**Kick-off: six-axis polishing robot arm**

Small metal shops still polish castings and fittings by hand. It is dusty, tiring work, and they struggle to find people for it. We want to sell them, from our catalogue, a jointed six-axis robot arm with an air-driven polishing head. It is a middle-priced machine: cost matters, but it must survive daily shifts. Plan for 1,000 a year.

What it must do:

- Reach 940 mm from the waist axis to the tool flange, and carry 5 kg with its centre up to 100 mm beyond the flange.
- Press a 125 mm pad flat on the work with 60 N, in any direction, all shift.
- Repeat a position within ±0.1 mm.
- Turn at least 300° at the waist. With the head and its air lines fitted, the wrist must roll 80° each way and bend 80° down and 50° up, and the flange must turn 160° each way.
- Swing at 200°/s or more at waist and shoulder, so that moving between parts doesn't set the cycle.
- Stay within its travel at waist, shoulder and elbow if the controls fail, even against full drive torque.
- Keep its position for six months without mains power.
- Weigh no more than 60 kg with the head.
- Keep polishing dust out to IP50. There is no washing down.

What it must fit:

- Our standard table: four M12 bolts on 200 × 234 mm, and two 8 mm dowels 200 mm apart, 80 mm in front of the waist axis.
- Tools to ISO 9409-1-31.5-4-M5, since customers will also fit their own.
- 220 V single-phase supply, and shop air at 6.5 to 7 bar. The drives and controls stand in a separate cabinet, which is another project.

A customer's fitter should be able to change a motor, a belt or the battery on site. Processes and suppliers are open.

The designer's answer:

**What 60 N at arm's length asks**

I start with the head, because it sets the levers. If the polisher's spindle lies in line with the last axis, turning the flange only spins the pad about its own centre, and that axis is wasted. So I lay the spindle square to the flange axis, 119 mm beyond the flange. Now the flange turn aims the pad. The price is a longer lever at the wrist.

For the links I take 50 mm from waist to shoulder axis, a 375 mm upper arm, and a forearm 385 mm long and offset by 110 mm. Stretched, the wrist centre stands at 50 + 375 + √(385² + 110²) = 825 mm, and the flange 115 mm further, at 940 mm.

I estimate the links with their contents at 6.9 kg (upper arm), 7.3 (elbow), 4.5 (forearm) and 2.5 (wrist), the flange with the driven part of its reducer at 0.4 kg, and the head at 1.6 kg. All are still to be weighed. That gives these worst cases:

- Shoulder: about 142 N m with 5 kg held out. With the head pressing upward it is 110 N m of weight plus 60 N × 1.01 m, about 170 N m.
- Elbow: about 58 N m with 5 kg, and 38 + 60 × 0.634 = 76 N m when polishing.
- Bend and roll: 60 × 0.234 = 14 N m, plus about 4.7 N m of weight, so 18.7 N m.
- Waist: 60 × 1.06 = 64 N m.

**Drives**

A planetary gearbox with 3 arcmin of backlash would let the flange wander 0.8 mm at 890 mm from the shoulder, so it can't hold ±0.1 mm. I use strain-wave reducers with their own crossed-roller output bearings on all six axes. Each has a 220 V servo motor with a brake and an absolute encoder.

At 70 to 75% efficiency the continuous torques are:

- Waist: 750 W motor, 2.39 N m × 100 × 0.70 = 167 N m.
- Shoulder: the same motor, 2.39 × 100 × 0.75, about 178 N m.
- Elbow: 400 W, 1.27 × 100 × 0.75 = 95 N m.
- Roll: 150 W through a 34:45 belt, less 0.3 N m of drag at the hollow input, then 80:1. This leaves 20 N m.
- Bend: 150 W, 28:32 belt and 50:1, also 20 N m.
- Flange: 100 W, rated at 7 N m. A pad bearing on its edge asks 60 × 0.0625 = 3.8 N m.

Waist, elbow and flange have enough. Shoulder, roll and bend have little to spare. The waist reducer's bearing must also carry about 185 N m of tilting, which has to be confirmed when it is ordered. On the far side of the wrist a 50 × 65 × 7 bearing on a stub axle shares the load. It floats on the axle, so it puts no thrust on the reducer.

**Getting wires through joints that turn**

A motor in line with the waist would fill the centre, just where the harness wants to rise. I stand the waist motor 100 mm behind the axis, drive a hollow reducer by an HTD belt, and lead the harness up through a plastic sleeve with a 25 mm bore. The roll axis works the same way with a 14 mm bore. Over 259 mm between ties, 170° of waist travel twists the wires 656° a metre, so they are fine-stranded and lie loose in a braid.

Shoulder, elbow and flange motors sit directly on their reducers, which is shorter and needs no belt. Their centres are closed, so the harness leaves the turret, follows the upper arm in an outside conduit and enters the elbow housing. The flange motor's lead leaves the forearm on the bend axis, so its loop barely changes length.

The two 10 mm air hoses can't take the sleeve's twist. They pass the waist in a 1,020 mm outside loop between two saddles, are clamped on the upper arm, slide through a ring at the elbow, and end in swivels on the head.

**A one-sided arm**

The shoulder motor reaches about 104 mm to the right of the centre plane. A forked upper arm would have to straddle it and grow past 230 mm wide. I put a single arm on the left and bring the elbow housing back to the centre, so the outer load hangs only about 55 mm from the shoulder bearing's plane.

Counting only the arm's two side walls, 8 × 40 mm and 54 mm off centre, the reducer's 433 N m peak gives 433,000 × 58 / 1.87 million = 13 MPa. A356-T6 yields near 200 MPa and bears about 60 in fatigue, so the walls are set by casting and stiffness, not strength. The joint to the shoulder reducer holds by friction: 16 class 12.9 M5 screws at about 9 kN each, × 0.15 × 0.05 m, give 1,080 N m, against the 433 N m peak.

**Castings, covers and stops**

Base, turret, arm, elbow housing, forearm and wrist body are A356 gravity die castings in T6. Milling the arm from a block would start at 13 kg and turn more than half into chips. Pressure die casting doesn't take the sand cores that the hollow links need. Gravity dies with cores suit 1,000 a year. They ask for draft, 2 mm of stock on most machined seats, and bosses that the metal can feed.

Pulleys, motor adapters and the head's frame are 6061. Brackets and motor plates are laser-cut steel, and the deep covers are moulded ABS.

Waist, shoulder and elbow each have a 42CrMo4 stop screw with a 14 mm neck and a TPU sleeve, which meets a cast lug. The shoulder is worst: (433 + 142) / 0.091 m = 6.3 kN, acting 24 mm above the collar, is 152 N m. The neck yields at π × 14³/32 × 750 MPa = 202 N m. The 433 N m is the reducer's peak; if the drive's current limit fails too, the motor's own peak of 7.2 × 100 × 0.75 = 540 N m would put 180 N m on the neck, which it still bears. The lugs bear 15 kN at 130 MPa or less. In an overrun at full speed the neck bends about 28° while it takes 170 J, and the screw is then replaced.

**Building and servicing it**

The waist reducer is bolted under the turret, lowered into the base and screwed from below, where its belt and motor follow. The shoulder and elbow drives go in as finished units. Then come forearm, wrist body, bend drive and flange drive, next the harnesses with all covers open, and last the head and hoses.

A screw plug at each end of the upper arm gives access to the screw that holds the motor shaft in its reducer, so either motor comes off by itself. Its brake goes with it, and the arm would drop on the fitter unless it is first slung or propped. A yellow sign on each motor's cover says so, and the service instructions, still to be written, must too. Motor plates slide in slots to tension the belts. The wrist leads unplug behind the elbow's rear cover. The battery is changed from outside, at the base panel.

**Check against the brief**

- Reach 940 mm: met.
- 5 kg at 100 mm beyond the flange: met on estimated masses; shoulder 142 of 178 N m, elbow 58 of 95, bend 12 of 20.
- 60 N with the pad flat: to be tested. Stretched out and pressing upward, the elbow needs 76 of its 95 N m. An 80:1 reducer would give just those 76 N m, and a shift in that pose might overheat the motor; 100:1 costs a fifth of the top speed and leaves 296°/s. The shoulder's 170 of 178 N m and the wrist's 18.7 of 20 are too close for estimated masses, and must be worked out again after weighing. On the pad's far edge the wrist would need about 22.5 N m, which the drives give only for short spells.
- Pad drive: at a friction of 0.5 the pad drags 2/3 × 0.5 × 60 × 0.0625 = 1.25 N m; the polisher gives 1.6, but its 220 W then turn the pad at no more than about 1,700 of its 2,500 rpm. Whether that polishes fast enough is to be tested.
- ±0.1 mm: to be tested.
- Waist travel: met, 340° at the joint against 300°; the life of the twisting wires and hoses at its ends is to be tested.
- Wrist travel with hoses: soft limits of ±90° roll, 90° down and 60° up, and ±180° at the flange cover the request. Hose bending and life at those ends are to be tested. The bare wrist goes further, but there the hoses bend too tightly.
- Speed: met by the drives' ratings, waist 237°/s and shoulder 267°/s against 200°/s, at about 3,950 and 4,500 motor rpm. Acceleration is to be tested.
- Stops: met at full drive torque by the sum above. Not shown for an overrun at full speed, where the bending neck lets the shoulder run about 7° further: what the arm can strike there has to be worked out, and the overrun tested.
- Position memory: about 2.4 Ah / 0.3 mA = 8,000 h, or 11 months against six. Met.
- Service on site: met for the battery and, with the arm held up, for the motors and belts above the waist. The waist's motor and belt are missed: they are reached only from below, so the robot must come off its table, and for the belt the harness must also be freed at the panel. Before release, the base's rear opening must grow until both can be changed through it with the robot bolted down; what that costs the casting in stiffness has to be worked out.
- Mass: estimated 54.5 kg with the head, against 60; to be weighed.
- IP50: lip seals, O-rings, foam and gasketed covers; to be tested.
- Table and tool flange: met, with M12 clearance holes on 200 × 234 mm, 8 mm dowel holes 200 mm apart and 80 mm in front of the axis, and four M5 threads on a 31.5 mm circle round a 40 mm pilot.
- Supply: met for the voltage, since the motors are 220 V types. The air is to be tested: at 6.5 bar, with an estimated 0.2 bar lost in the hoses, the polisher still has its 6 bar.
- Daily shifts: the hours that reducers, bearings and belts last under the polishing loads must be worked out before release.
- Cost: not costed; prices at 1,000 a year are needed first for castings, reducers and motors.

The model doesn't have the larger rear opening in the base yet.

The outside hoses are my main compromise. Their loop reaches 560 mm behind the waist axis, and they stand well off the arm near the head, so the cell must keep that space clear. Whether customers can spare it is still to be asked.

design.py (build123d, millimetres) builds the pieces and their assembly, and ends with product, the parts list, where each made piece names the folder of its shop programs. Part 1 of 4:

FILE: design.py
import functools
import math
from collections import namedtuple

from build123d import *


# ---- Axes. Each link has X forward, Y to the robot's left and Z up when the arm stands at zero.
SHOULDER_X, SHOULDER_Z = 50, 370
UPPER_ARM = 375
ROLL_Z = 110
FOREARM = 385
FLANGE_X = 115
J1, J2, J3, J5, J6 = -20, -39, -14.5, -36.5, 16
DRAFT = 1.5
STOCK = 2
LEAD = 0.5  # lead-in chamfers
EDGE_BREAK = 0.3  # on the castings' machined edges that a hand meets
PLAY, WIDE_PLAY, END_PLAY = 0.03, 0.08, 0.3  # off pilots to 60 across, off larger ones, and between faces that must not bear
CLOSE_PLAY = 0.02  # off the pilots that centre a motor on its reducer
ZERO_KEY = 6  # a gauge key of this width drops into a notch on both sides of each joint at its zero
PRESS, DOWEL_PRESS, RUBBER_PRESS = 0.04, 0.02, 0.3  # grip of the bearing seat, of dowel holes, and of seals

# ---- Screws. Those of reducers are class 12.9, and go 2.3 d or more into the castings. All take medium thread locker, or a nylon patch where they pass through ABS.
PITCH = {3: 0.5, 4: 0.7, 5: 0.8, 6: 1, 8: 1.25, 12: 1.75}
CLEAR = {3: 3.4, 4: 4.5, 5: 5.5, 6: 6.6, 8: 9, 12: 14}
HEAD = {3: 5.5, 4: 7, 5: 8.5, 6: 10, 8: 13, 12: 18}
HEX = {3: 2.5, 4: 3, 5: 4, 6: 5, 8: 6, 12: 10}
WASHER = {3: (3.2, 7, 0.5), 4: (4.3, 9, 0.8), 5: (5.3, 10, 1), 6: (6.4, 12, 1.6)}

# ---- Servo motors with brake and absolute encoder, catalogue sizes
Motor = namedtuple("Motor", "watts frame flange pilot circle screw shaft reach key stator brake encoder sockets end_screw screw_length seal grams")
LARGE = Motor(750, 80, 8, 70, 90, 6, 19, 35, 6, 82, 28, 22, 46, 6, 16, (35, 7), 2900)
MEDIUM = Motor(400, 60, 7, 50, 70, 5, 14, 30, 5, 76, 27, 22, 60, 5, 14, (24, 5), 1600)
SLIM = Motor(150, 40, 5, 30, 46, 4, 8, 25, 3, 72, 20, 16, 52, 3, 10, (16, 5), 780)
SMALL = Motor(100, 40, 5, 30, 46, 4, 8, 25, 3, 60, 20, 16, 52, 3, 10, (16, 5), 640)
PILOT_LENGTH, KEY_START, SOCKET_PAD, SOCKET_APART = 3, 13, 2, 7
ADAPTER_BORE = {LARGE: 28, MEDIUM: 20, SMALL: 14}  # behind the shaft seal; it clears the corners of the turning key

# ---- Strain-wave reducers, catalogue sizes; z runs from the circular spline's face to the flexspline's
Reducer = namedtuple("Reducer", "size ratio od body length flange outer outer_n inner inner_n screw teeth pilot shaft bore stub adapter register motor grams")
GEAR1 = Reducer(32, 100, 145, 115, 42, 22, 132, 12, 100, 16, 5, 82, (85, 8), 45, 36, -18, 0, 0, LARGE, 4500)
GEAR2 = Reducer(32, 100, 142, 115, 44, 24, 132, 12, 100, 16, 5, 82, None, 0, 0, 0, 13, 114, LARGE, 2940)
GEAR3 = Reducer(25, 100, 110, 90, 36, 18, 102, 12, 77, 16, 4, 64, None, 0, 0, 0, 11, 88, MEDIUM, 1310)
GEAR4 = Reducer(20, 80, 95, 75, 32, 18, 84, 12, 62, 16, 3, 51, (50, 6), 30, 21, -17, 0, 0, SLIM, 1380)
GEAR5 = Reducer(17, 50, 80, 64, 34, 17, 74, 12, 54, 16, 3, 43, (42, 3), 10, 0, 46, 0, 0, SLIM, 940)
GEAR6 = Reducer(14, 50, 70, 54, 24, 14, 64, 8, 44, 8, 3, 36, None, 0, 0, 0, 10, 48, SMALL, 410)
HAT, CAM_LIP, REGISTER = 3, 2.5, 2

# ---- HTD belts: pitch, teeth of the belt and of the motor's and the reducer's pulley, belt width, pulley face, groove, hub and flange
Belt = namedtuple("Belt", "pitch teeth driver driven width face groove deep tip under hub hub_d rim")
BELT1 = Belt(5, 80, 40, 40, 9, 11, 3.2, 2.16, 0.48, 1.14, (7, 17), 36, 2)
BELT4 = Belt(3, 69, 34, 45, 8, 9.5, 2.05, 1.28, 0.3, 0.76, (5, 11), 20, 1.5)
BELT5 = Belt(3, 130, 28, 32, 9, 9.5, 2.05, 1.28, 0.3, 0.76, (5, 11), 20, 1.5)
FLANK, COLLAR, HUB_LIFT, SLOT_TRAVEL = 7, 2, 3, 4

# ---- Stops of J1 to J3. They meet 1 to 2.5 degrees past the ranges. The neck, of 42CrMo4 tempered to 30 HRC, yields at 202 N m; J2's peak torque
# with the stretched arm's weight and payload puts about 150 N m on it. In an overrun at full speed it bends at 343 N m and takes 170 J in 28 degrees,
# while the lugs bear 15 kN at 130 MPa or less; the screw is then renewed
STOP_THREAD, STOP_NECK, STOP_COLLAR, STOP_H, STOP_SOCKET = (16, 1.5, 20), 14, (26, 5), 38, (8, 6)
STOP_SEAT, LUG_W, LUG_BLEND = STOP_COLLAR[0] + 1, 16, 8
BUMPER_D, BUMPER_BORE, BUMPER_H = 22, 13.5, 18

# ---- Base
BASE_D, BASE_TOP, BASE_WALL = 216, 232, 15
FOOT_X, FOOT_Y, FOOT_H, FOOT_SEAT, FOOT_SEAT_D = 230, 264, 21, 18, 24
RELIEF_W, RELIEF_H = 166, 5
DECK_Z, DECK = 194, 12
BOX_FRONT, BOX_REAR, BOX_TOP, BOX_WALL = (82, 70), (67, 212), 196, 8  # half width and y of the connector box
BOTTOM_OPENING = [(70, -58), (70, 70), (62, 150), (46, 188)]
WAIST_SEAL = (170, 13)
WAIST_MOTOR_Z, WAIST_PLATE = 141, 8
WAIST_STOP_R, WAIST_STOP_Z = 125, 208
PANEL_W, PANEL_H, PANEL_Z, PANEL_T = 130, 174, 103, 4
POWER_Z, SIGNAL_Z, BATTERY_Z = 96, 44, 154  # the power hood is 58 wide over its levers
SHEET = 2
BOARD_W, BOARD_H, BOARD_T, BOARD_Z, BOARD_LIFT = 100, 56, 1.6, 147, 12
MAST_Y, MAST_Z, MAST_H, MAST_W, MAST_T, MAST_FOOT = 6, 13, 44, 24, 4, 78
MAST_TIE_Z, MAST_SLOT, MAST_SLOT_X = 31, (4, 7, 1.5), 6  # the tie passes through two slots
ROOF_Y, ROOF_Z = 147, 193  # a flat on the box, from here to its rear, carries the air bracket

# ---- Turret
DISC_D, DISC_Z, DISC_TOP = 224, 233, 254
SHOULDER_R, TURRET_FAR, TURRET_FACE = 78, -3, 66
NECK = [(251, 118, -98, -50, 84), (256, 112, -92, -44, 75), (264, 106, -87, -39, 66), (278, 103, -85, -37, 62),
        (298, 102, -84, -36, 62), (318, 105, -80, -36, 62), (336, 103, -65, -36, 62), (348, 104, -44, -36, 62),
        (356, 110, -22, -36, 62)]  # z, front, rear, right, left
HUMP_TOP, HOLLOW_Z, HOLLOW_TOP, HOLLOW_LEFT, HOLLOW_RIGHT = 313, 254, 306, 53, -29
HATCH_X, HATCH_Y, HATCH_Z, HATCH_W, HATCH_H = -26, -44, 286, 100, 44
PORT_Y, PORT_SEAT = 61, 36
MOTOR_WINDOW = LARGE.frame + 6
SHOULDER_STOP_R, SHOULDER_LUGS, LUG_Y = 91, (112, -94), (40, 65)

# ---- Upper arm
ELBOW_R, ARM_WAIST = 64, 58
ARM_INNER, ARM_PARTING, ARM_END, ARM_CROWN = 76, 82, 110, 128
ARM_WEB, RING_T, CHANNEL_Y, CHANNEL_W = 10, 3, 103, 28
SHOULDER_GEAR_Y, ELBOW_GEAR_Y = 85, 86
POCKETS, POCKET_W, POCKET_L, POCKET_Y = (131, 193, 255), 78, 50, 93
WELLS, WELL_W = [(42, 87, 22, 111), (39, 131, 54, 117), (37, 193, 54, 114), (36, 255, 54, 118), (36, 303, 29, 113)], 28  # x, z, length and floor beside the channel
ELBOW_STOP_R, ARM_STOP_Y, GATE_FLAT = 77, 82, 0.7
WEB_PLUG = (16, 1.5, 8)  # the cam screw comes out through it when a motor is changed
BAR_Z, BAR_L, BAR_W, BAR_T = 192, 104, 20, 5
CONDUIT_D = 28.5

# ---- Elbow housing
ELBOW_W, ELBOW_H, ELBOW_CORNER, ELBOW_WALL = 146, 126, 22, 6
ELBOW_REAR, ELBOW_FRONT, NOSE_END, NOSE_R = -56, 78, 122, 55
CHEEK_Y, ELBOW_FACE, ELBOW_LUG_Y = (23, 71), 75, 54
ROLL_GEAR_X, ROLL_WALL, ROLL_MOTOR_X, WRIST_PLATE = 90, 10, 46, 5
ROLL_SEAL = (103, 6)
ELBOW_PORT = (-8, 71, 118)
ELBOW_POST_AT = (-34, ROLL_Z - 9)
REAR_BOSS, EARTH_BOSS_W = 20, 12
LIFT_AT, LIFT_SEAT = (30, 15), 22  # an M8 eye bolt here is over the centre of mass with all axes at zero, the transport pose

# ---- Forearm, measured from the wrist centre
FORE_W, FORE_R, FORE_REAR, FORE_WALL = 140, 44, -210, 6
FORK_W, FORK_END = 90, -74
NECK_R, NECK_BORE = (49, 42), 52
EAR_BORE, SCOOP_W = 66, 30
BEND_GEAR_Y, BEND_MOTOR_Y = 36, 59
OVAL_X, OVAL_L, OVAL_W, OVAL_T = -172, 54, 20, 3
GLAND_TURN, GLAND_RISE, GLAND_REACH, LOOP_D = -65, 12, 24, 10  # the J6 loop leaves on the J5 axis, so that it keeps its length
GLAND_THREAD, FORE_POST_AT = (12, 1.5, 7), (-116, -32)

# ---- Wrist, X toward the flange
WRIST_REAR, WRIST_W, WRIST_H = -47, 62, 75
BARREL_D, BARREL_START, BARREL_END, CAP_END = 85, 45, 97, 109
HUB_D, IDLE_HUB_Y, IDLE_BEARING = 71, -42, (50, 65, 7)
ACCESS_D, WRIST_WALL, WRIST_ROOM = 61, 10, (48, 51)
FLANGE_GEAR_X = 102
HOOD_X, HOOD_Z, HOOD_L, HOOD_W, HOOD_H = 14, -35.5, 50, 46, 26
HOOD_WAY, GLAND_FLAT, GLAND_FLAT_D = 12.5, (54, 0, -39), 26  # the hood's gland lies so far from its rim, over a flat on the barrel
FLANGE_PILOT, FLANGE_STEP, FLANGE_RECESS, FLANGE_CIRCLE = 40, 6, 20, 31.5  # ISO 9409-1-31.5-4-M5

# ---- Moulded covers. They and the lids are bedded on liquid gasket against dust.
COVER_WALL, COVER_SEAT, COVER_DRAFT, SIDE_COVER_H, REAR_COVER_H = 2.5, 3, 1, 18, 46
SHOULDER_COVER_H, ELBOW_COVER_H = 106, 114
COVER_STEP, COVER_STEP_AT, COVER_STEP_H = (50, 26), (19, -42.5), 84  # the step under the shoulder cover
SHOULDER_COVER_FOOT, ELBOW_COVER_TOP = -52.1, 42.5  # leave the foam seals squeezed by 25 to 40%
SHOULDER_WAY_X, SHOULDER_WAY, ELBOW_WAY = 4, (22, 26, 8), (42, 55, 8)  # cable ways into the motor covers: width, depth and foam
SLEEVE_WALL, SLEEVE_FLANGE, SLEEVE_DRAFT, SIDE_GATE_X = 1.5, HAT - 0.2, 1.1, -110
SLEEVE_GATE_FLAT = 1.2  # sinks the gate's vestige below the flange's rim

# ---- Polishing head, measured from the flange: X along the spindle, Z up
TOOL_PLATE, TOOL_PLATE_T = 50, 10
STEM_D, FRAME_TOP = 24, -55
FRAME_L, FRAME_W, FRAME_T = 120, 76, 6
BACK_X, BACK_T, BACK_BOTTOM = -51, 8, -147
CLAMP_X, CLAMP_T, CLAMP_BOTTOM, CLAMP_GAP = 44, 12, -150, 1
SPINDLE_Z, POLISHER_NECK, INLET_X, EXHAUST_X = -119, 48, 10, 26
PAD_X, PAD_D = 78, 125
VALVE_Y, VALVE_Z, VALVE_T = -14, -104, 17
PIPE_D, PIPE_WALL, PIPE_BEND, PIPE_START, PIPE_TIP = 6, 1.5, 15, (BACK_X - VALVE_T / 2, 26, VALVE_Z - 14), (80, 72)
HOSE_D, HOSE_MOUTH, MOUTH = 10, 10.2, 12  # hoses and conduit go so far into their fittings

# ---- What holds the hoses: a bent bracket at each end of their loop round the waist, and a stay on the elbow
Bracket = namedtuple("Bracket", "width foot leg angle")
AIR_BRACKET, TURRET_BRACKET, BRACKET_T, BRACKET_CORNER = Bracket(96, 110, 33, 90), Bracket(46, 29, 30, 45), 3, 8
AIR_BEND, TURRET_BEND = (-64, 198), (-84, 289)  # where the bends begin: x and y on the base, x and z on the turret
STAY_AT, STAY_D, STAY_L, STAY_THREAD, STAY_TURN = (58, 108), 12, 76, (8, 1.25, 12), 65

WAYS = {"+X": (1, 0, 0), "-X": (-1, 0, 0), "+Y": (0, 1, 0), "-Y": (0, -1, 0), "+Z": (0, 0, 1), "-Z": (0, 0, -1)}
UP = (Align.CENTER, Align.CENTER, Align.MIN)
DOWN = (Align.CENTER, Align.CENTER, Align.MAX)


def facing(way, x=0, y=0, z=0):
    """The plane through a point that looks the given way."""
    return Plane((x, y, z), x_dir=(0, 1, 0) if "X" in way else (1, 0, 0), z_dir=WAYS[way])


def polar(r, angle):
    return r * math.cos(math.radians(angle)), r * math.sin(math.radians(angle))


def circle_of(d, count):
    return [polar(d / 2, (k + 0.5) * 360 / count) for k in range(count)]


def both_sides(points):
    return [*points, *[(-x, *rest) for x, *rest in reversed(points)]]


def corners(x, y):
    return both_sides([(x, -y), (x, y)])


def centres(belt):
    straight, step = (belt.teeth - (belt.driver + belt.driven) / 2) * belt.pitch / 2, (belt.driven - belt.driver) * belt.pitch / math.tau
    return round(straight - step ** 2 / (2 * straight), 1)


def pulley_d(belt, teeth):
    return round(teeth * belt.pitch / math.pi - belt.under, 2)


def outer_bolts(gear):
    return circle_of(gear.outer, gear.outer_n)


def inner_bolts(gear):
    return circle_of(gear.inner, gear.inner_n)


def hub_bolts(gear):
    return circle_of((gear.shaft + gear.bore) / 2, 6)


def shaft_end(gear):
    """Where the motor's shaft ends inside a direct-driven reducer."""
    return gear.length + gear.adapter - gear.motor.reach


# ---- Hole patterns. The plane looks out of the metal; "drilled" is the tap drill's depth.
Holes = namedtuple("Holes", "plane spots d depth pitch drilled", defaults=(0, 0))
CENTRE = [(0, 0)]


def tapped(plane, spots, d, depth, through=False, pitch=None, flat=False):
    pitch = pitch or PITCH[d]
    return Holes(plane, spots, d, depth + 2 * pitch * through, pitch, depth + (4 if through else 1.6 if flat else 2.5) * pitch)


def stop_tap(plane, wall=0):
    """Blind, or through a wall of this thickness."""
    d, pitch, length = STOP_THREAD
    return tapped(plane, CENTRE, d, wall or length + 2.5, bool(wall), pitch, flat=True)


def clearance(plane, spots, screw, depth):
    return Holes(plane, spots, CLEAR[screw], depth + 1)


WAIST_TOP = DECK_Z + GEAR1.length
SHOULDER_MOTOR_Y = SHOULDER_GEAR_Y - GEAR2.length - GEAR2.adapter
ELBOW_MOTOR_Y = ELBOW_GEAR_Y - GEAR3.length - GEAR3.adapter
NECK_X = ROLL_GEAR_X + GEAR4.length - FOREARM
EAR_SEAT = BEND_GEAR_Y + GEAR5.length - GEAR5.flange
FLANGE_MOTOR_X = FLANGE_GEAR_X - GEAR6.length - GEAR6.adapter
WAIST_SLOTS, WRIST_SLOTS = corners(47, 20), [(x, y) for x in (-7, 15) for y in (-29, 29)]
SIDE_COVER_SPOTS = [(x, y) for x in (-190, -72) for y in (-38, 38)]
NOSE_SPOT = [(GEAR5.outer / 2, 0)]
SHOULDER_EARS, ELBOW_EARS, REAR_COVER_SPOTS = [(0, 54), (54, 16), (-80, -36)], [(-49, 0), (49, 0), (0, -49)], corners(62, 51)
HOOD_SPOTS = corners(20, 18)
SOCKET_SPOTS, SIGNAL_SPOTS, BATTERY_SPOTS, BOARD_SPOTS = corners(41.5, 16), corners(11.3, 11.3), [(0, -16), (0, 16)], corners(45, 23)
MAST_SPOTS = [(0, 65), (0, 77)]
BAR_SPOTS, SADDLE_SPOTS, STEM_SPOTS, VALVE_SPOTS = [(-43, 0), (43, 0)], [(-22, 0), (22, 0)], [(-6.5, 0), (6.5, 0)], [(0, 0), (26, 0)]

FOOT_HOLES = clearance(facing("+Z", z=FOOT_SEAT), corners(100, 117), 12, FOOT_SEAT)
FOOT_DOWELS = Holes(facing("-Z"), [(-100, 80), (100, 80)], 8, 12)
DECK_HOLES = clearance(facing("-Z", z=DECK_Z - DECK), inner_bolts(GEAR1), 5, DECK)
LEDGE_TAPS = tapped(facing("-Z", 0, centres(BELT1), WAIST_MOTOR_Z + WAIST_PLATE), WAIST_SLOTS, 6, 15)
BOTTOM_TAPS = tapped(facing("-Z", z=RELIEF_H), both_sides([(45, 86), (76, 0), (73, -100), (50, -196)]), 4, 9.5)
MAST_TAPS = tapped(facing("-Z", z=MAST_Z), MAST_SPOTS, 4, FOOT_H - MAST_Z, True)
PANEL_TAPS = tapped(facing("+Y", 0, BOX_REAR[1], PANEL_Z), both_sides([(59, -79), (59, 0), (59, 79)]), 4, 9)
WAIST_STOP_TAP = stop_tap(facing("+Z", 0, WAIST_STOP_R, WAIST_STOP_Z))
EARTH_TAP = tapped(facing("-Z", -20, 156, DECK_Z - DECK - STOCK), CENTRE, 4, 8)
ROOF_TAPS = tapped(facing("+Z", *AIR_BEND, ROOF_Z).rotated((0, 0, 180)), [(-34, 20), (-94, 20)], 5, ROOF_Z - EARTH_TAP.plane.origin.Z, True)

DISC_TAPS = tapped(facing("-Z", z=WAIST_TOP), outer_bolts(GEAR1), 5, 14.2, flat=True)
SHOULDER_TAPS = tapped(facing("+Y", SHOULDER_X, SHOULDER_MOTOR_Y, SHOULDER_Z), outer_bolts(GEAR2), 5, 14.5)
SHOULDER_COVER_TAPS = tapped(facing("-Y", SHOULDER_X, TURRET_FAR, SHOULDER_Z), SHOULDER_EARS, 4, 9)
HATCH_TAPS = tapped(facing("-Y", HATCH_X, HATCH_Y, HATCH_Z), corners(44, 13), 4, 8)
TURRET_PORT = tapped(facing("+Y", -35, PORT_Y, 284), CENTRE, 25, PORT_Y - HOLLOW_LEFT, True, 1.5)
TURRET_POST_TAP = tapped(facing("+Y", 5, PORT_Y + 1, 292), CENTRE, 6, PORT_Y + 1 - HOLLOW_LEFT, True)
TURRET_EARTH_TAP = tapped(SHOULDER_COVER_TAPS.plane, [(-56, -22)], 4, 8)
TURRET_BRACKET_TAPS = tapped(facing("+Y", TURRET_BEND[0], PORT_Y, TURRET_BEND[1]), [(19, -10), (19, 10)], 5, PORT_Y - HOLLOW_LEFT, True)

ARM_SHOULDER_HOLES = clearance(facing("+Y", y=SHOULDER_GEAR_Y + ARM_WEB), inner_bolts(GEAR2), 5, ARM_WEB)
ARM_ELBOW_HOLES = clearance(facing("+Y", 0, ELBOW_GEAR_Y + ARM_WEB, UPPER_ARM), inner_bolts(GEAR3), 4, ARM_WEB)
ARM_BAR_TAPS = tapped(facing("+Y", 0, ARM_CROWN, BAR_Z), BAR_SPOTS, 5, 14, True)
SHOULDER_STOP_TAP = stop_tap(facing("-Y", 0, ARM_STOP_Y, SHOULDER_STOP_R), CHANNEL_Y - ARM_STOP_Y)
ELBOW_STOP_TAP = stop_tap(facing("-Y", 0, ARM_STOP_Y, UPPER_ARM - ELBOW_STOP_R), CHANNEL_Y - ARM_STOP_Y)
WEB_TAPS = [tapped(holes.plane, CENTRE, WEB_PLUG[0], ARM_WEB, True, WEB_PLUG[1]) for holes in (ARM_SHOULDER_HOLES, ARM_ELBOW_HOLES)]

ELBOW_TAPS = tapped(facing("+Y", y=ELBOW_MOTOR_Y), outer_bolts(GEAR3), 4, 12.2, flat=True)
ELBOW_COVER_TAPS = tapped(facing("-Y", y=CHEEK_Y[0]), ELBOW_EARS, 4, 8.5)
REAR_COVER_TAPS = tapped(facing("-X", ELBOW_REAR, 0, ROLL_Z), REAR_COVER_SPOTS, 4, 9)
ROLL_HOLES = clearance(facing("-X", ROLL_GEAR_X - ROLL_WALL, 0, ROLL_Z), inner_bolts(GEAR4), 3, ROLL_WALL)
ROLL_PLATE_TAPS = tapped(facing("-X", ROLL_MOTOR_X + WRIST_PLATE, -centres(BELT4), ROLL_Z), WRIST_SLOTS, 4, 9)
ELBOW_PORT_TAP = tapped(facing("+Y", *ELBOW_PORT), CENTRE, 25, 7, True, 1.5)
ELBOW_POST_TAP = tapped(facing("+Y", ELBOW_POST_AT[0], ELBOW_PORT[1], ELBOW_POST_AT[1]), CENTRE, 5, 7, True)
STAY_TAP = tapped(facing("+Y", STAY_AT[0], ELBOW_PORT[1], STAY_AT[1]), CENTRE, STAY_THREAD[0], STAY_THREAD[2], True)
ELBOW_EARTH_TAP = tapped(REAR_COVER_TAPS.plane, [(0, 47)], 4, 8)
LIFT_TAP = tapped(facing("+Z", *LIFT_AT, ROLL_Z + ELBOW_H / 2 - 2), CENTRE, 8, 15)
LIFT_BOSS = LIFT_TAP.drilled + 4

NECK_TAPS = tapped(facing("-X", NECK_X), outer_bolts(GEAR4), 3, 8.5)
EAR_TAPS = tapped(facing("+Y", y=EAR_SEAT), outer_bolts(GEAR5), 3, EAR_SEAT - FORK_W / 2, True)
IDLE_EAR_TAPS = tapped(facing("-Y", y=-EAR_SEAT), circle_of(GEAR5.outer, 6), 3, EAR_SEAT - FORK_W / 2, True)
BEND_PLATE_TAPS = tapped(facing("+Y", -centres(BELT5), BEND_MOTOR_Y), WRIST_SLOTS, 4, 9)
SIDE_COVER_TAPS = [tapped(facing(way, y=side * FORE_W / 2), SIDE_COVER_SPOTS, 3, 7) for way, side in (("+Y", 1), ("-Y", -1))]
OVAL_TAPS = tapped(facing("+Z", OVAL_X, 0, FORE_R), [(0, -16), (0, 16)], 4, FORE_WALL, True)
FORE_POST_TAP = tapped(facing("-Z", *FORE_POST_AT, -FORE_R), CENTRE, 4, FORE_WALL, True)
FORE_EARTH_TAP = tapped(facing("-Y", -74, -EAR_SEAT - STOCK, 10), CENTRE, 4, 7.5, flat=True)

BEND_HOLES = clearance(facing("-Y", y=BEND_GEAR_Y - WRIST_WALL), inner_bolts(GEAR5), 3, WRIST_WALL)
BARREL_TAPS = tapped(facing("+X", FLANGE_MOTOR_X), outer_bolts(GEAR6), 3, 8.5)
HOOD_TAPS = tapped(facing("-Z", HOOD_X, 0, HOOD_Z), HOOD_SPOTS, 3, 11, True)
HOOD_PORT = Holes(Plane(Pos(HOOD_L / 2, 0) * Rot(0, -COVER_DRAFT, 0) * facing("+X", z=HOOD_WAY).location), CENTRE, GLAND_THREAD[0] + 0.3, COVER_WALL + 5)
FLANGE_TAPS = tapped(facing("-Z"), circle_of(FLANGE_CIRCLE, 4), 5, 7)
FLANGE_DOWEL = Holes(facing("-Z"), [(0, FLANGE_CIRCLE / 2)], 5, 6)
FRAME_HOLES = clearance(facing("+Z", z=FRAME_TOP), [(x, y) for x in (BACK_X + BACK_T / 2, CLAMP_X + CLAMP_T / 2) for y in (-27, -9, 9, 27)], 4, FRAME_T)
CLAMP_TAPS = tapped(facing("-Z", CLAMP_X + CLAMP_T / 2, 0, SPINDLE_Z + CLAMP_GAP / 2), [(0, -31), (0, 31)], 5, 11)

# ---- Zero notches
Notch = namedtuple("Notch", "plane ends depth")


def rim_notch(plane, x, depth=8):
    return Notch(plane, [(x + math.copysign(ZERO_KEY + 4, x), 0), (x, 0)], depth)


J1_NOTCHES = rim_notch(facing("+Z", z=BASE_TOP), -BASE_D / 2), rim_notch(facing("-Z", z=DISC_Z).rotated((0, 0, 90)), -BASE_D / 2)
J2_NOTCHES = rim_notch(facing("+Y", SHOULDER_X, TURRET_FACE, SHOULDER_Z), SHOULDER_R), rim_notch(facing("-Y", y=TURRET_FACE + 1), SHOULDER_R)
J3_NOTCHES = rim_notch(facing("-Y", 0, ARM_INNER, UPPER_ARM), -ELBOW_R, 5), rim_notch(facing("+Y", y=ELBOW_FACE), -ELBOW_R, 5)
J4_NOTCHES = rim_notch(facing("+X", NOSE_END, 0, ROLL_Z), -NECK_R[0], 3), Notch(facing("-Y", NECK_X, 2 - NECK_R[0]), [(10, 0), (5, 0)], 0)
J5_NOTCHES = rim_notch(facing("-Y", y=-FORE_W / 2), FORE_R + 1, 27), Notch(facing("-Y", y=3 - BARREL_D / 2), [(BARREL_START + 5, 0), (FORE_R + 1, 0)], 0)
J6_NOTCHES = Notch(facing("+Z", z=CAP_END), [(-24, 0), (-31, 0)], 3), rim_notch(facing("-Z", z=FLANGE_STEP), -25, 3)


# ---- Features that many pieces share

def outline(points, radius=0, plane=Plane.XY):
    """A closed outline; a third number on a point is that corner's own radius."""
    with BuildSketch() as sketch:
        area = sum(a[0] * b[1] - b[0] * a[1] for a, b in zip(points, [*points[1:], points[0]]))
        Polygon(*[p[:2] for p in (points if area > 0 else points[::-1])], align=None)
        for p in points:
            if r := p[2] if len(p) > 2 else radius:
                fillet(sketch.vertices().sort_by_distance((*p[:2], 0))[0], r)
    return plane * sketch.sketch.face()


def rounded(width, height, radius, plane=Plane.XY):
    return outline(corners(width / 2, height / 2), radius, plane)


def disc(d, plane=Plane.XY):
    return plane * Face(Wire.make_circle(d / 2))


def spin(profile, plane=Plane.XY, mode=Mode.ADD):
    """Revolves (radius, height) points about the plane's normal."""
    revolve(plane * outline(profile, plane=Plane.XZ), Axis(plane.origin, plane.z_dir), mode=mode)


def bore(plane, d, depth, above=0):
    """A flat-bottomed seat with a lead-in, cleared to the given height above its mouth."""
    mouth = [(d / 2 + LEAD, above)] if above else []
    spin([(0, -depth), (d / 2, -depth), (d / 2, -LEAD), (d / 2 + LEAD, 0), *mouth, (0, above)], plane, Mode.SUBTRACT)


def spot_face(plane, d, height, spots=CENTRE):
    with Locations(plane), Locations(*spots):
        Cylinder(d / 2, height, align=UP, mode=Mode.SUBTRACT)


def drill(*patterns):
    for holes in patterns:
        with Locations(holes.plane), Locations(*holes.spots):
            Cylinder(holes.d / 2, holes.depth, align=DOWN, mode=Mode.SUBTRACT)
            if holes.pitch:
                Cylinder((holes.d - holes.pitch) / 2, holes.drilled, align=DOWN, mode=Mode.SUBTRACT)


def zero_notches(*notches):
    for plane, ends, depth in notches:
        with BuildSketch(mode=Mode.PRIVATE) as groove:
            SlotCenterPoint((Vector(ends[0]) + Vector(ends[1])) / 2, ends[1], ZERO_KEY)
        extrude(plane.offset(-depth) * groove.sketch.face(), depth + 4, dir=plane.z_dir, mode=Mode.SUBTRACT)


def seats(holes, lift=0):
    """Where the screws of a pattern bear, so far above its plane."""
    return [holes.plane.location * Pos(x, y, lift) for x, y in holes.spots]


def broken(profile, size=LEAD):
    """A turned profile, counter-clockwise, with its square outer corners chamfered."""
    points = []
    for before, at, after in zip([profile[-1], *profile], profile, [*profile[1:], profile[0]]):
        into, out = Vector(at) - Vector(before), Vector(after) - Vector(at)
        if at[0] and into.normalized().cross(out.normalized()).Z > 0.99 and min(into.length, out.length) > 2 * size:
            points += [tuple(Vector(at) - into.normalized() * size)[:2], tuple(Vector(at) + out.normalized() * size)[:2]]
        else:
            points.append(at)
    return points


def drafted_disc(d, bottom, top, side):
    """An upright cylinder whose ends fall away from the parting; the side plane shows its section."""
    r, rise = d / 2 + 1, d / 2 * math.tan(math.radians(1.1))
    with BuildPart() as body:
        extrude(disc(d, facing("+Z", z=bottom - 5)), top - bottom + 10)
        extrude(outline([(0, bottom - rise), (r, bottom), (r, top), (0, top + rise), (-r, top), (-r, bottom)], plane=side), r, both=True, mode=Mode.INTERSECT)
    return body.part


# ---- Base: parted on X = 0

@functools.cache
def base_skin():
    with BuildPart() as foot:
        extrude(rounded(FOOT_Y, FOOT_H + 4, 0, facing("+X", z=FOOT_H / 2 - 2)), FOOT_X / 2, both=True, taper=1.1)
        fillet([e for e in foot.edges().filter_by(Axis.Z) if abs(e.center().X) > 1], 10)
    with BuildPart() as box:
        extrude(outline([(40, 0), (BOX_REAR[1] + 4, 0), (BOX_REAR[1] + 4, BOX_TOP), (40, BOX_TOP)], plane=facing("+X")), 100, both=True, taper=DRAFT)
        extrude(outline(both_sides([(BOX_FRONT[0], 50), BOX_FRONT, (BOX_REAR[0] - 1.5, BOX_REAR[1] + 10)])), BASE_TOP, mode=Mode.INTERSECT)
    with BuildPart() as skin:
        add(drafted_disc(BASE_D, 10, BASE_TOP + 1.5, facing("-Y")))
        add([foot.part, box.part])
        # rib that carries the waist stop
        extrude(outline([(100, BOX_TOP - 6), (WAIST_STOP_R + 19, BOX_TOP - 6), (WAIST_STOP_R + 16, WAIST_STOP_Z + STOCK), (100, WAIST_STOP_Z + STOCK)], plane=facing("+X")), 16, both=True, taper=3)
    return skin.part


@functools.cache
def base_core():
    inside, ceiling, pilot = BASE_D / 2 - BASE_WALL, DECK_Z - DECK - STOCK, GEAR1.pilot[0] / 2 - STOCK
    throat, lip = WAIST_SEAL[0] / 2 - 5, BASE_TOP - WAIST_SEAL[1] - 4
    with BuildPart() as core:
        spin([(0, FOOT_H), (inside, FOOT_H, 5), (inside, ceiling, 6), (pilot, ceiling), (pilot, DECK_Z + STOCK), (inside, DECK_Z + STOCK, 6),
              (inside, lip, 6), (throat, lip), (throat, BASE_TOP + 25), (0, BASE_TOP + 25)])
        room = both_sides([(BOX_FRONT[0] - BOX_WALL, 30), (BOX_FRONT[0] - BOX_WALL, BOX_FRONT[1]), (BOX_REAR[0] - BOX_WALL + 2, BOX_REAR[1] - 13, 5)])
        extrude(outline(room, plane=facing("+Z", z=FOOT_H)), ceiling - FOOT_H)
        extrude(outline(both_sides(BOTTOM_OPENING), 20, facing("+Z", z=-20)), FOOT_H + 22)
        extrude(rounded(PANEL_W - 26, PANEL_H - 24, 6, facing("+Y", 0, BOX_REAR[1] - 15, PANEL_Z)), 20)
        extrude(rounded(PANEL_W + 16, BOX_TOP + 16, 6, facing("+Y", 0, BOX_REAR[1], BOX_TOP / 2)), 25)  # its print forms the flat for the panel
        for side in (-1, 1):  # ledges for the motor plate
            ledge = facing("-Z", side * WAIST_SLOTS[0][0], centres(BELT1), ceiling)
            extrude(rounded(16, 56, 6, ledge), ceiling - WAIST_MOTOR_Z - WAIST_PLATE + STOCK, taper=DRAFT, mode=Mode.SUBTRACT)
    return core.part


def mast_seat():
    return rounded(MAST_W + 2, 40, 5.5, Plane(MAST_TAPS.plane.location * Pos(0, MAST_Y + MAST_FOOT - 16)))


def make_base():
    with BuildPart() as base:
        add(base_skin())
        add(base_core(), mode=Mode.SUBTRACT)
        for face in (facing("-Z"), facing("+Z", z=BASE_TOP)):
            split(bisect_by=face, keep=Keep.BOTTOM)
        Box(RELIEF_W, 2 * FOOT_Y, RELIEF_H, align=UP, mode=Mode.SUBTRACT)
        bore(facing("+Z", z=BASE_TOP), *WAIST_SEAL)
        spot_face(facing("+Z", z=DECK_Z), GEAR1.body + 5, STOCK + 1)
        bore(facing("+Z", z=DECK_Z), GEAR1.pilot[0], DECK + STOCK)
        spot_face(DECK_HOLES.plane, GEAR1.inner + 12, STOCK + 1)
        extrude(rounded(112, 60, 0, LEDGE_TAPS.plane), STOCK + 1, mode=Mode.SUBTRACT)
        spot_face(FOOT_HOLES.plane, FOOT_SEAT_D, 5, FOOT_HOLES.spots)
        spot_face(WAIST_STOP_TAP.plane, STOP_SEAT, STOCK + 1)
        extrude(mast_seat(), MAST_Z, mode=Mode.SUBTRACT)
        extrude(outline(both_sides([(FOOT_X / 2, ROOF_Y), (FOOT_X / 2, FOOT_Y)]), plane=facing("+Z", z=ROOF_Z)), BOX_TOP - ROOF_Z + 1, mode=Mode.SUBTRACT)
        drill(FOOT_HOLES, FOOT_DOWELS, DECK_HOLES, LEDGE_TAPS, BOTTOM_TAPS, MAST_TAPS, PANEL_TAPS, WAIST_STOP_TAP, EARTH_TAP, ROOF_TAPS)
        zero_notches(J1_NOTCHES[0])
    return base.part


# ---- Turret: parted on Y = 0

SHOULDER = facing("+Y", SHOULDER_X, 0, SHOULDER_Z)


def shoulder_lug(angle, y, grow=0):
    half = LUG_W / 2 + grow
    return outline(both_sides([(half, -13 - grow, 3), (half, -1 - grow / 2, LUG_BLEND), (half + 11, 10 - grow / 2)]), plane=Plane(SHOULDER.location * Rot(0, 0, angle) * Pos(0, -SHOULDER_R - 3, y)))


@functools.cache
def turret_skin():
    with BuildPart() as neck:
        loft([outline([(front, 0), (front - 12, left, 14), (rear + 3, left, 8), (rear, 0), (rear + 2, right, 8), (front - 52, right, 20)], plane=facing("+Z", z=z))
              for z, front, rear, right, left in NECK])
        spin([(DISC_D / 2 - 1.5, DISC_Z), (DISC_D, DISC_Z), (DISC_D, DISC_TOP + 12), (DISC_D / 2 + 4, DISC_TOP + 12), (DISC_D / 2 - 1.5, DISC_TOP + 11)], mode=Mode.SUBTRACT)
        # the step under the motor cover
        extrude(outline([(TURRET_FAR, HUMP_TOP), (TURRET_FAR, SHOULDER_Z), (-60, SHOULDER_Z), (-60, HUMP_TOP - 1.1)], plane=facing("+X")), DISC_D, both=True, mode=Mode.SUBTRACT)
    with BuildPart() as lug:
        extrude(rounded(24, 17, 2, facing("+Y", WAIST_STOP_R - 6, 0, DISC_Z + 6.5)), LUG_W, both=True, taper=3)
        plan = both_sides([(LUG_W / 2 + 12, DISC_D / 2 - 7), (LUG_W / 2, DISC_D / 2 + 5, LUG_BLEND), (LUG_W / 2, DISC_D)])
        extrude(outline(plan, plane=Plane.XY.rotated((0, 0, -90))), DISC_TOP, mode=Mode.INTERSECT)
    with BuildPart() as skin:
        add(drafted_disc(DISC_D, DISC_Z - 1.5, DISC_TOP - 1.5, facing("+X")))
        add(neck.part)
        spin([(0, TURRET_FAR), (SHOULDER_R - 2, TURRET_FAR), (SHOULDER_R + 1, 0), (SHOULDER_R - 1, TURRET_FACE + STOCK), (0, TURRET_FACE + STOCK)], SHOULDER)
        add(lug.part)
        for angle in SHOULDER_LUGS:
            extrude(shoulder_lug(angle, LUG_Y[0]), LUG_Y[1] - LUG_Y[0], taper=DRAFT)
        extrude(rounded(HATCH_W + 2, HATCH_H + 2, 6, HATCH_TAPS.plane.offset(-14)), 14, taper=3)
    return skin.part


@functools.cache
def turret_core():
    with BuildPart() as core:
        extrude(outline([(-76, HOLLOW_RIGHT), (44, HOLLOW_RIGHT), (90, 4), (80, HOLLOW_LEFT), (-76, HOLLOW_LEFT, 2)], 5, facing("+Z", z=HOLLOW_Z)), HOLLOW_TOP - HOLLOW_Z)
        extrude(outline([(-72, HOLLOW_TOP - 2), (0, HOLLOW_TOP - 2), (-20, HOLLOW_TOP + 42), (-66, HOLLOW_TOP + 20, 15)], plane=facing("-Y", y=HOLLOW_LEFT - 1)), HOLLOW_LEFT - 14)
        extrude(disc(2 * SHOULDER_R, SHOULDER.offset(TURRET_FAR)), TURRET_FACE, mode=Mode.SUBTRACT)
        extrude(disc(26, facing("+Z", z=DISC_Z - 25)), HOLLOW_Z - DISC_Z + 26)
        extrude(rounded(HATCH_W - 24, HATCH_H - 12, 6, HATCH_TAPS.plane.offset(-16)), 40)
        extrude(rounded(SHOULDER_WAY[0], 20, 5, facing("+Z", SHOULDER_WAY_X, -17, HOLLOW_TOP - 1)), 24)
    return core.part


@functools.cache
def shoulder_core():
    with BuildPart() as core:
        extrude(rounded(MOTOR_WINDOW, MOTOR_WINDOW, 10, SHOULDER.offset(-25)), TURRET_FACE)
        extrude(disc(GEAR2.od - 2 * STOCK, SHOULDER.offset(SHOULDER_MOTOR_Y + STOCK)), 55)
    return core.part


def bracket_seat():
    return rounded(2 * TURRET_BRACKET.foot + 1, TURRET_BRACKET.width + 2, BRACKET_CORNER + 0.5, TURRET_BRACKET_TAPS.plane)


def make_turret():
    with BuildPart() as turret:
        add(turret_skin())
        add([turret_core(), shoulder_core()], mode=Mode.SUBTRACT)
        split(bisect_by=facing("-Z", z=DISC_Z), keep=Keep.BOTTOM)
        bore(facing("-Z", z=DISC_Z), GEAR1.od, WAIST_TOP - DISC_Z)
        bore(DISC_TAPS.plane, GEAR1.shaft + 12, HAT)
        bore(DISC_TAPS.plane.offset(-HAT), GEAR1.bore - 6, HOLLOW_Z - WAIST_TOP)
        spot_face(SHOULDER.offset(TURRET_FACE), 2 * SHOULDER_R + 2, STOCK + 1)
        bore(SHOULDER.offset(TURRET_FACE), GEAR2.od, TURRET_FACE - SHOULDER_MOTOR_Y)
        spot_face(TURRET_PORT.plane, PORT_SEAT, 20)
        extrude(bracket_seat(), 20, mode=Mode.SUBTRACT)
        drill(DISC_TAPS, SHOULDER_TAPS, SHOULDER_COVER_TAPS, HATCH_TAPS, TURRET_PORT, TURRET_POST_TAP, TURRET_EARTH_TAP, TURRET_BRACKET_TAPS)
        zero_notches(J1_NOTCHES[1], J2_NOTCHES[0])
    return turret.part


# ---- Upper arm: parted on Y = ARM_PARTING

def arm_outline(y):
    low, high = polar(SHOULDER_R, 9), polar(ELBOW_R, -5)
    with BuildSketch() as sketch:
        with BuildLine():
            ThreePointArc((-low[0], low[1]), (0, -SHOULDER_R), low)
            ThreePointArc((high[0], UPPER_ARM + high[1]), (0, UPPER_ARM + ELBOW_R), (-high[0], UPPER_ARM + high[1]))
            for side in (-1, 1):
                ThreePointArc((side * low[0], low[1]), (side * ARM_WAIST, 0.62 * UPPER_ARM), (side * high[0], UPPER_ARM + high[1]))
        make_face()
    return facing("-Y", y=y) * sketch.sketch.face()


ARM_ENDS = ((GEAR2, SHOULDER_GEAR_Y, 0), (GEAR3, ELBOW_GEAR_Y, UPPER_ARM))


def well(mouth, depth):
    with BuildPart(mode=Mode.PRIVATE) as pocket:
        extrude(mouth, depth, taper=3)
        fillet(pocket.edges().group_by(Axis.Y)[-1], 4)
    return pocket.part


@functools.cache
def upper_arm_skin():
    with BuildPart() as skin:
        extrude(-arm_outline(ARM_PARTING), ARM_CROWN - ARM_PARTING + 2, taper=2)
        bow = [(ARM_END, -100), (ARM_END, 30, 90), (ARM_CROWN, 110, 150), (ARM_CROWN, 285, 70), (ARM_END, 340, 50), (ARM_END, 460), (150, 460), (150, -100)]
        extrude(outline(bow, plane=facing("+X")), 100, both=True, mode=Mode.SUBTRACT)
        crown = [f for f in skin.faces() if f.normal_at().Y > 0.8]
        fillet([e for f in crown for e in f.edges() if sum(e in g.edges() for g in crown) == 1], 7)
        extrude(arm_outline(ARM_PARTING), ARM_PARTING - ARM_INNER, taper=3)
        extrude(disc(2 * SHOULDER_R - 2, facing("-Y", y=ARM_INNER)), ARM_INNER - TURRET_FACE - 1 + STOCK, taper=2)
        extrude(disc(2 * ELBOW_R - 2, facing("-Y", 0, ARM_INNER, UPPER_ARM)), STOCK, taper=3)
        for gear, y, z in ARM_ENDS:  # recesses for the reducers and their bolt circles
            extrude(disc(gear.body - 3 * STOCK, facing("-Y", 0, y - STOCK, z)), 20, taper=-3, mode=Mode.SUBTRACT)
            extrude(disc(gear.inner + 14, facing("+Y", 0, y + ARM_WEB + 1.5, z)), 40, taper=-8, mode=Mode.SUBTRACT)
        channel = both_sides([(CHANNEL_W / 2, CHANNEL_Y), (CHANNEL_W / 2 + 8, ARM_CROWN + 8)])
        extrude(outline(channel, 4), UPPER_ARM, mode=Mode.SUBTRACT)
        for z in POCKETS:  # ribbed inner side
            extrude(rounded(POCKET_W, POCKET_L, 10, facing("+Y", 0, ARM_INNER, z)), POCKET_Y - ARM_INNER, taper=5, mode=Mode.SUBTRACT)
        fillet([e for e in skin.edges() if abs(e.bounding_box().min.Y - POCKET_Y) < 0.01], 4)
        for x, z, length, top in both_sides(WELLS):
            add(well(rounded(WELL_W, length, 9, facing("+Y", x, ARM_INNER, z)), top - ARM_INNER), mode=Mode.SUBTRACT)
    return skin.part


def make_upper_arm():
    with BuildPart() as arm:
        add(upper_arm_skin())
        skirt = facing("-Y", y=TURRET_FACE + 1)
        split(bisect_by=skirt, keep=Keep.BOTTOM)
        split(bisect_by=facing("-Z", z=GATE_FLAT - SHOULDER_R), keep=Keep.BOTTOM)
        bore(skirt, GEAR2.od + 2, 5)
        bore(skirt.offset(-5), GEAR2.body, SHOULDER_GEAR_Y - TURRET_FACE - 6)
        spot_face(facing("-Y", 0, ARM_INNER, UPPER_ARM), 2 * ELBOW_R, STOCK + 1)
        for stop in (SHOULDER_STOP_TAP, ELBOW_STOP_TAP):
            spot_face(stop.plane, STOP_SEAT, ARM_STOP_Y - ARM_INNER + 1)
        bore(facing("-Y", 0, ARM_INNER, UPPER_ARM), GEAR3.body, ELBOW_GEAR_Y - ARM_INNER)
        for gear, y, z in ARM_ENDS:
            spot_face(facing("+Y", 0, y + ARM_WEB, z), gear.inner + 13, STOCK)
        drill(ARM_SHOULDER_HOLES, ARM_ELBOW_HOLES, ARM_BAR_TAPS, SHOULDER_STOP_TAP, ELBOW_STOP_TAP, *WEB_TAPS)
        zero_notches(J2_NOTCHES[1], J3_NOTCHES[0])
    return arm.part


# ---- Elbow housing: parted on X = 0

ROLL = facing("+X", z=ROLL_Z)
ELBOW_FLOOR = ROLL_Z - ELBOW_H / 2


@functools.cache
def elbow_skin():
    with BuildPart() as box:
        extrude(rounded(ELBOW_W, ELBOW_H, ELBOW_CORNER, ROLL), ELBOW_FRONT, taper=1.1)
        fillet(box.edges().group_by(Axis.X)[-1], 5)
        extrude(-rounded(ELBOW_W, ELBOW_H, ELBOW_CORNER, ROLL), STOCK - ELBOW_REAR, taper=1.1)
    with BuildPart() as cheek:
        with BuildSketch(facing("-Y", y=CHEEK_Y[1] + 2)):
            Circle(ELBOW_R)
            Polygon((-ELBOW_R, 0), (ELBOW_R, 0), (ELBOW_FRONT - 3, ELBOW_FLOOR + 8), (ELBOW_FRONT - 8, ELBOW_FLOOR + 26), (ELBOW_REAR + 12, ELBOW_FLOOR + 26), align=None)
        extrude(amount=CHEEK_Y[1] - CHEEK_Y[0] + 8)
        extrude(outline([(0, CHEEK_Y[0] - 3.5), (90, CHEEK_Y[0] - 1), (90, CHEEK_Y[1] - 2.5), (0, CHEEK_Y[1]), (-90, CHEEK_Y[1] - 2.5), (-90, CHEEK_Y[0] - 1)]), 100, both=True, mode=Mode.INTERSECT)
    with BuildPart() as boss:
        extrude(disc(2 * ELBOW_R - 2, facing("+Y", y=CHEEK_Y[1] - 8)), 20)
        extrude(outline([(90, 0), (90, ELBOW_FACE + 1), (0, ELBOW_FACE + 3.5), (-90, ELBOW_FACE + 1), (-90, 0)]), 100, both=True, mode=Mode.INTERSECT)
    with BuildPart() as skin:
        add(cheek.part)
        add(boss.part)
        add(box.part)
        spin([(0, ELBOW_FRONT - 1), (NOSE_R + 1, ELBOW_FRONT - 1), (NOSE_R, NOSE_END + STOCK), (0, NOSE_END + STOCK)], ROLL)
        for way, z, root in (("+X", 8.5, 44), ("-X", 28.5, 25)):  # stop lugs with buttressed backs
            loft([rounded(32, root, 3, facing(way, 0, ELBOW_LUG_Y - 4, z - 9 + root / 2).offset(48)), rounded(18, LUG_W - 0.5, 3, facing(way, 0, ELBOW_LUG_Y, z).offset(ELBOW_STOP_R + 5))])
    return skin.part

@functools.cache
def elbow_core():
    width, height, front = ELBOW_W - 2 * ELBOW_WALL - 1, ELBOW_H - 2 * ELBOW_WALL - 1, ELBOW_FRONT - ELBOW_WALL
    plate = ROLL_PLATE_TAPS.plane
    with BuildPart() as core:
        extrude(rounded(width, height, ELBOW_CORNER - ELBOW_WALL, ROLL.offset(ELBOW_REAR - 25)), front - ELBOW_REAR + 25)
        extrude(disc(GEAR4.body, ROLL), ROLL_GEAR_X - ROLL_WALL - STOCK)
        extrude(disc(22, facing("+X", 0, -centres(BELT4), ROLL_Z)), ROLL_MOTOR_X + SLIM.reach + 5)
        for taps, boss, corner in ((REAR_COVER_TAPS, REAR_BOSS, 6), (ELBOW_EARTH_TAP, EARTH_BOSS_W, 5)):
            for x, y in taps.spots:
                extrude(rounded(boss, REAR_BOSS, corner, Plane(taps.plane.location * Pos(x * 1.07, y * 1.08, -18))), 45, mode=Mode.SUBTRACT)
        extrude(disc(2 * LIFT_TAP.d + 2, LIFT_TAP.plane), -LIFT_BOSS, mode=Mode.SUBTRACT)
        for side in (-1, 1):  # ledges for the motor plate
            extrude(rounded(48, 12, 5, Plane(plate.location * Pos(-3, side * WRIST_SLOTS[1][1], STOCK))), -30, mode=Mode.SUBTRACT)
        extrude(disc(2 * ELBOW_R - 4, facing("+Y", y=CHEEK_Y[0])), ELBOW_FACE, mode=Mode.SUBTRACT)
        extrude(rounded(68, 88, 12, facing("+Y", ELBOW_PORT[0] - 1, ELBOW_PORT[1] - 7, ELBOW_PORT[2] - 23)), 10, mode=Mode.SUBTRACT)  # the port's pad runs down to the cheek, which feeds it
        extrude(rounded(30, 18, 8, Plane(STAY_TAP.plane.location * Pos(6, 0))), -STAY_THREAD[2], mode=Mode.SUBTRACT)
        pilot, mouth = GEAR4.pilot[0] / 2 - STOCK, GEAR4.od / 2 + 1.5
        spin([(0, 0), (pilot, 0), (pilot, ROLL_GEAR_X + STOCK), (mouth, ROLL_GEAR_X + STOCK, 3), (mouth, NOSE_END + 22), (0, NOSE_END + 22)], ROLL)
        extrude(rounded(38, 22, 6, facing("+Z", 0, ELBOW_MOTOR_Y - MEDIUM.sockets, ELBOW_FLOOR - 8)), 20)
    return core.part


@functools.cache
def cheek_core():
    with BuildPart() as core:
        extrude(rounded(MEDIUM.frame + 6, MEDIUM.frame + 6, 8, facing("+Y", y=CHEEK_Y[0] - 20)), 40)
        extrude(disc(GEAR3.od - 2 * STOCK, facing("+Y", y=ELBOW_MOTOR_Y + STOCK)), 55)
    return core.part


def make_elbow_housing():
    with BuildPart() as elbow:
        add(elbow_skin())
        add([elbow_core(), cheek_core()], mode=Mode.SUBTRACT)
        for face in (facing("+Y", y=ELBOW_FACE), ROLL.offset(NOSE_END)):
            split(bisect_by=face, keep=Keep.BOTTOM)
        extrude(rounded(ELBOW_W, ELBOW_H, 0, REAR_COVER_TAPS.plane), STOCK + 1, mode=Mode.SUBTRACT)
        bore(facing("+Y", y=ELBOW_FACE), GEAR3.od, ELBOW_FACE - ELBOW_MOTOR_Y)
        extrude(outline(both_sides([(90, -90), (90, ELBOW_FLOOR - 2)]), plane=ELBOW_COVER_TAPS.plane), 5, mode=Mode.SUBTRACT)
        bore(ROLL.offset(NOSE_END), ROLL_SEAL[0], ROLL_SEAL[1] + 4)
        spot_face(ROLL.offset(ROLL_GEAR_X), GEAR4.body + 5, STOCK + 1)
        bore(ROLL.offset(ROLL_GEAR_X), GEAR4.pilot[0], ROLL_WALL + STOCK)
        spot_face(ROLL_HOLES.plane, GEAR4.inner + 7, STOCK + 1)
        extrude(rounded(46, 90, 0, Plane(ROLL_PLATE_TAPS.plane.location * Pos(0.5, 0))), STOCK + 1, mode=Mode.SUBTRACT)
        spot_face(ELBOW_PORT_TAP.plane, PORT_SEAT, 3)
        spot_face(ELBOW_POST_TAP.plane, 10, 3)
        spot_face(STAY_TAP.plane, STAY_D + 2, 3)
        spot_face(LIFT_TAP.plane, LIFT_SEAT, 3)
        drill(ELBOW_TAPS, ELBOW_COVER_TAPS, REAR_COVER_TAPS, ROLL_HOLES, ROLL_PLATE_TAPS, ELBOW_PORT_TAP, ELBOW_POST_TAP, STAY_TAP, ELBOW_EARTH_TAP, LIFT_TAP)
        zero_notches(J3_NOTCHES[1], J4_NOTCHES[0])
    return elbow.part


# ---- Forearm: parted on Z = 0

@functools.cache
def forearm_skin():
    side, gap = FORE_W / 2 + STOCK + 0.5, FORK_W / 2 - 0.5
    with BuildPart() as skin:
        plan = [(FORE_REAR - 1, -side), (60, -side), (60, -gap), (FORK_END, -gap, 3), (FORK_END, gap, 3), (60, gap), (60, side), (FORE_REAR - 1, side)]
        extrude(outline(plan), FORE_R + 2, both=True, taper=DRAFT)
        with BuildSketch(Plane.XZ):
            Circle(FORE_R)
            Rectangle(-FORE_REAR + 5, 2 * FORE_R, align=(Align.MAX, Align.CENTER))
        extrude(amount=FORE_W, both=True, mode=Mode.INTERSECT)
        # the fork's floor falls away for the wrist cable and its clip; the edges beside it stop the wrist's barrel past the range
        loft([rounded(2 * reach, width, 3, facing("+Z", FORK_END + 10, 0, z)) for reach, width, z in ((8, SCOOP_W - 4, -8), (33, SCOOP_W, -FORE_R - 1))], mode=Mode.SUBTRACT)
        spin([(0, NECK_X - 3 - STOCK), (NECK_R[0] + 1, NECK_X - 3 - STOCK + 1), (NECK_R[0] + 1, NECK_X + 12, 20), (NECK_R[1], FORE_REAR - 14, 30), (NECK_R[1], FORE_REAR + 3), (0, FORE_REAR + 3)], facing("+X"))
    return skin.part


@functools.cache
def forearm_core():
    inside, rear, front = FORE_R - FORE_WALL, FORE_REAR + FORE_WALL, FORK_END - FORE_WALL - 1
    with BuildPart() as core:
        extrude(outline([(rear, -inside), (front, -inside), (front, inside), (rear, inside)], 4, Plane.XZ), EAR_SEAT + STOCK, both=True)
        extrude(outline([(front - 20, -inside), (front, -inside), (front, -8)], plane=Plane.XZ), SCOOP_W / 2 + FORE_WALL, both=True, mode=Mode.SUBTRACT)
        for way, side in (("+Y", 1), ("-Y", -1)):  # belt and cable channels along the ears
            with BuildSketch(facing(way, y=side * (EAR_SEAT + STOCK))):
                Circle(inside)
                Rectangle(-rear, 2 * inside, align=(Align.MAX, Align.CENTER))
                fillet(vertices().group_by(Axis.X)[0], 9)
                with Locations(*SIDE_COVER_SPOTS):
                    Circle(5, mode=Mode.SUBTRACT)
            extrude(amount=35)
        extrude(disc(EAR_BORE - 2 * STOCK, Plane.XZ), FORE_W / 2, both=True)
        extrude(disc(NECK_BORE, facing("+X", NECK_X + 12)), rear - NECK_X)
        extrude(disc(NECK_BORE / 2, facing("+X", NECK_X - 25)), 40)
        for side in (-1, 1):  # ledges for the motor plate
            extrude(rounded(36, 22, 5, Plane(BEND_PLATE_TAPS.plane.location * Pos(4, side * 34, STOCK))), -15, mode=Mode.SUBTRACT)
    return core.part


def make_forearm():
    with BuildPart() as forearm:
        add(forearm_skin())
        add(forearm_core(), mode=Mode.SUBTRACT)
        for taps in SIDE_COVER_TAPS:
            split(bisect_by=taps.plane, keep=Keep.BOTTOM)
            bore(taps.plane, GEAR5.od, FORE_W / 2 - EAR_SEAT)
            bore(taps.plane.offset(EAR_SEAT - FORE_W / 2), EAR_BORE, 12)
        extrude(rounded(44, 2 * (FORE_R - FORE_WALL) - 2, 0, Plane(BEND_PLATE_TAPS.plane.location * Pos(4, 0))), STOCK + 1, mode=Mode.SUBTRACT)
        split(bisect_by=NECK_TAPS.plane.offset(3), keep=Keep.BOTTOM)
        bore(NECK_TAPS.plane.offset(3), GEAR4.od, 3)
        bore(NECK_TAPS.plane, GEAR4.shaft + 12, HAT)
        drill(NECK_TAPS, EAR_TAPS, IDLE_EAR_TAPS, BEND_PLATE_TAPS, *SIDE_COVER_TAPS, OVAL_TAPS, FORE_POST_TAP, FORE_EARTH_TAP)
        zero_notches(J4_NOTCHES[1], J5_NOTCHES[0])
    return forearm.part


# ---- Wrist body: parted on Y = 0

@functools.cache
def wrist_skin():
    half = WRIST_H / 2
    with BuildPart() as skin:
        side = [(WRIST_REAR, -half, 8), (BARREL_START - 1, -half, 8), (BARREL_START + 10, 8 - half), (BARREL_START + 10, half - 8), (18, half, 40), (WRIST_REAR, half, 8)]
        extrude(outline(side, plane=Plane.XZ), WRIST_W / 2, both=True, taper=DRAFT)
        fillet([e for e in skin.edges() if abs(e.center().Y) > WRIST_W / 2 - 0.1 and e.center().X < BARREL_START + 5], 6)
        for way, end in (("+Y", BEND_GEAR_Y), ("-Y", -IDLE_HUB_Y)):
            extrude(disc(HUB_D + 1, facing(way).offset(20)), end + STOCK - 20, taper=DRAFT)
        spin([(0, BARREL_START - 2), (BARREL_D / 2, BARREL_START, 1), (BARREL_D / 2, BARREL_END + 1.5), (0, BARREL_END + 4)], facing("+X"))
    return skin.part


@functools.cache
def wrist_core():
    with BuildPart() as core:
        extrude(rounded(*WRIST_ROOM, 10, facing("+X", WRIST_REAR + 6)), BARREL_END - WRIST_REAR)
        extrude(disc(GEAR6.od - 2 * STOCK, facing("+X", FLANGE_MOTOR_X + STOCK)), 50)
        extrude(disc(ACCESS_D - 8, facing("-Y")), 20 - IDLE_HUB_Y)
    return core.part


def hood_seat():
    return rounded(HOOD_L + 2, HOOD_W + 2, 5, HOOD_TAPS.plane)


def hood_window():
    return rounded(HOOD_L - 14, HOOD_W - 14, 6, HOOD_TAPS.plane)


def make_wrist_body():
    with BuildPart() as wrist:
        add(wrist_skin())
        add(wrist_core(), mode=Mode.SUBTRACT)
        split(bisect_by=facing("+X", BARREL_END), keep=Keep.BOTTOM)
        bore(facing("+X", BARREL_END), GEAR6.od, BARREL_END - FLANGE_MOTOR_X)
        drive, idle = facing("+Y", y=BEND_GEAR_Y), facing("-Y", y=IDLE_HUB_Y)
        for hub in (drive, idle):
            spot_face(hub, HUB_D + 2, STOCK + 1)
        bore(drive, GEAR5.pilot[0], GEAR5.pilot[1] + 1)
        bore(idle, IDLE_BEARING[1] - PRESS, IDLE_BEARING[2])
        spot_face(BEND_HOLES.plane, ACCESS_D, FORE_W)
        extrude(hood_seat(), STOCK + 1, mode=Mode.SUBTRACT)
        extrude(hood_window(), -11, mode=Mode.SUBTRACT)
        spot_face(facing("-Z", *GLAND_FLAT), GLAND_FLAT_D, 5)
        drill(BEND_HOLES, BARREL_TAPS, HOOD_TAPS)
        zero_notches(J5_NOTCHES[1])
    return wrist.part


# ---- Turned pieces: (radius, height) profiles, counter-clockwise

def fit(d):
    """Radius of a pilot that slides into a bore of this size."""
    return (d - (PLAY if d <= 60 else WIDE_PLAY)) / 2


def adapter_profile(gear):
    motor, floor = gear.motor, PILOT_LENGTH + 0.5
    seal, lip, spigot = motor.seal[0] / 2, ADAPTER_BORE[motor] / 2, (gear.register - CLOSE_PLAY) / 2
    return broken([(motor.pilot / 2, 0), (fit(gear.od), 0), (fit(gear.od), gear.adapter), (spigot, gear.adapter), (spigot, gear.adapter + REGISTER), (lip, gear.adapter + REGISTER),
                   (lip, floor + motor.seal[1]), (seal, floor + motor.seal[1]), (seal, floor), (motor.pilot / 2, floor)])


def motor_taps(motor, thickness):
    return tapped(facing("+Z", z=thickness), circle_of(motor.circle, 4), motor.screw, thickness, True)


def adapter_holes(gear):
    """The motor's threads are blind, since they lie inside the O-ring."""
    motor = gear.motor
    blind = tapped(facing("-Z"), circle_of(motor.circle, 4), motor.screw, motor.screw_length - motor.flange + 1.5 * PITCH[motor.screw], flat=True)
    return clearance(facing("+Z", z=gear.adapter), outer_bolts(gear), gear.screw, gear.adapter), blind


def adapter(gear):
    with BuildPart() as plate:
        spin(adapter_profile(gear))
        drill(*adapter_holes(gear))
    return plate.part


def make_shoulder_adapter():
    return adapter(GEAR2)


def make_elbow_adapter():
    return adapter(GEAR3)


def make_wrist_adapter():
    return adapter(GEAR6)


# A pulley stands with its teeth on z = 0 to face, its one flange below; the two of a belt have their flanges on opposite sides.
Pulley = namedtuple("Pulley", "belt teeth profile holes key")


def toothed_rim(belt, teeth, bore_d):
    tip = pulley_d(belt, teeth) / 2
    flange = round(tip + belt.rim + 0.5)
    return [(flange, -belt.rim), (flange, 0), (tip, 0), (tip, belt.face), (bore_d / 2, belt.face)]
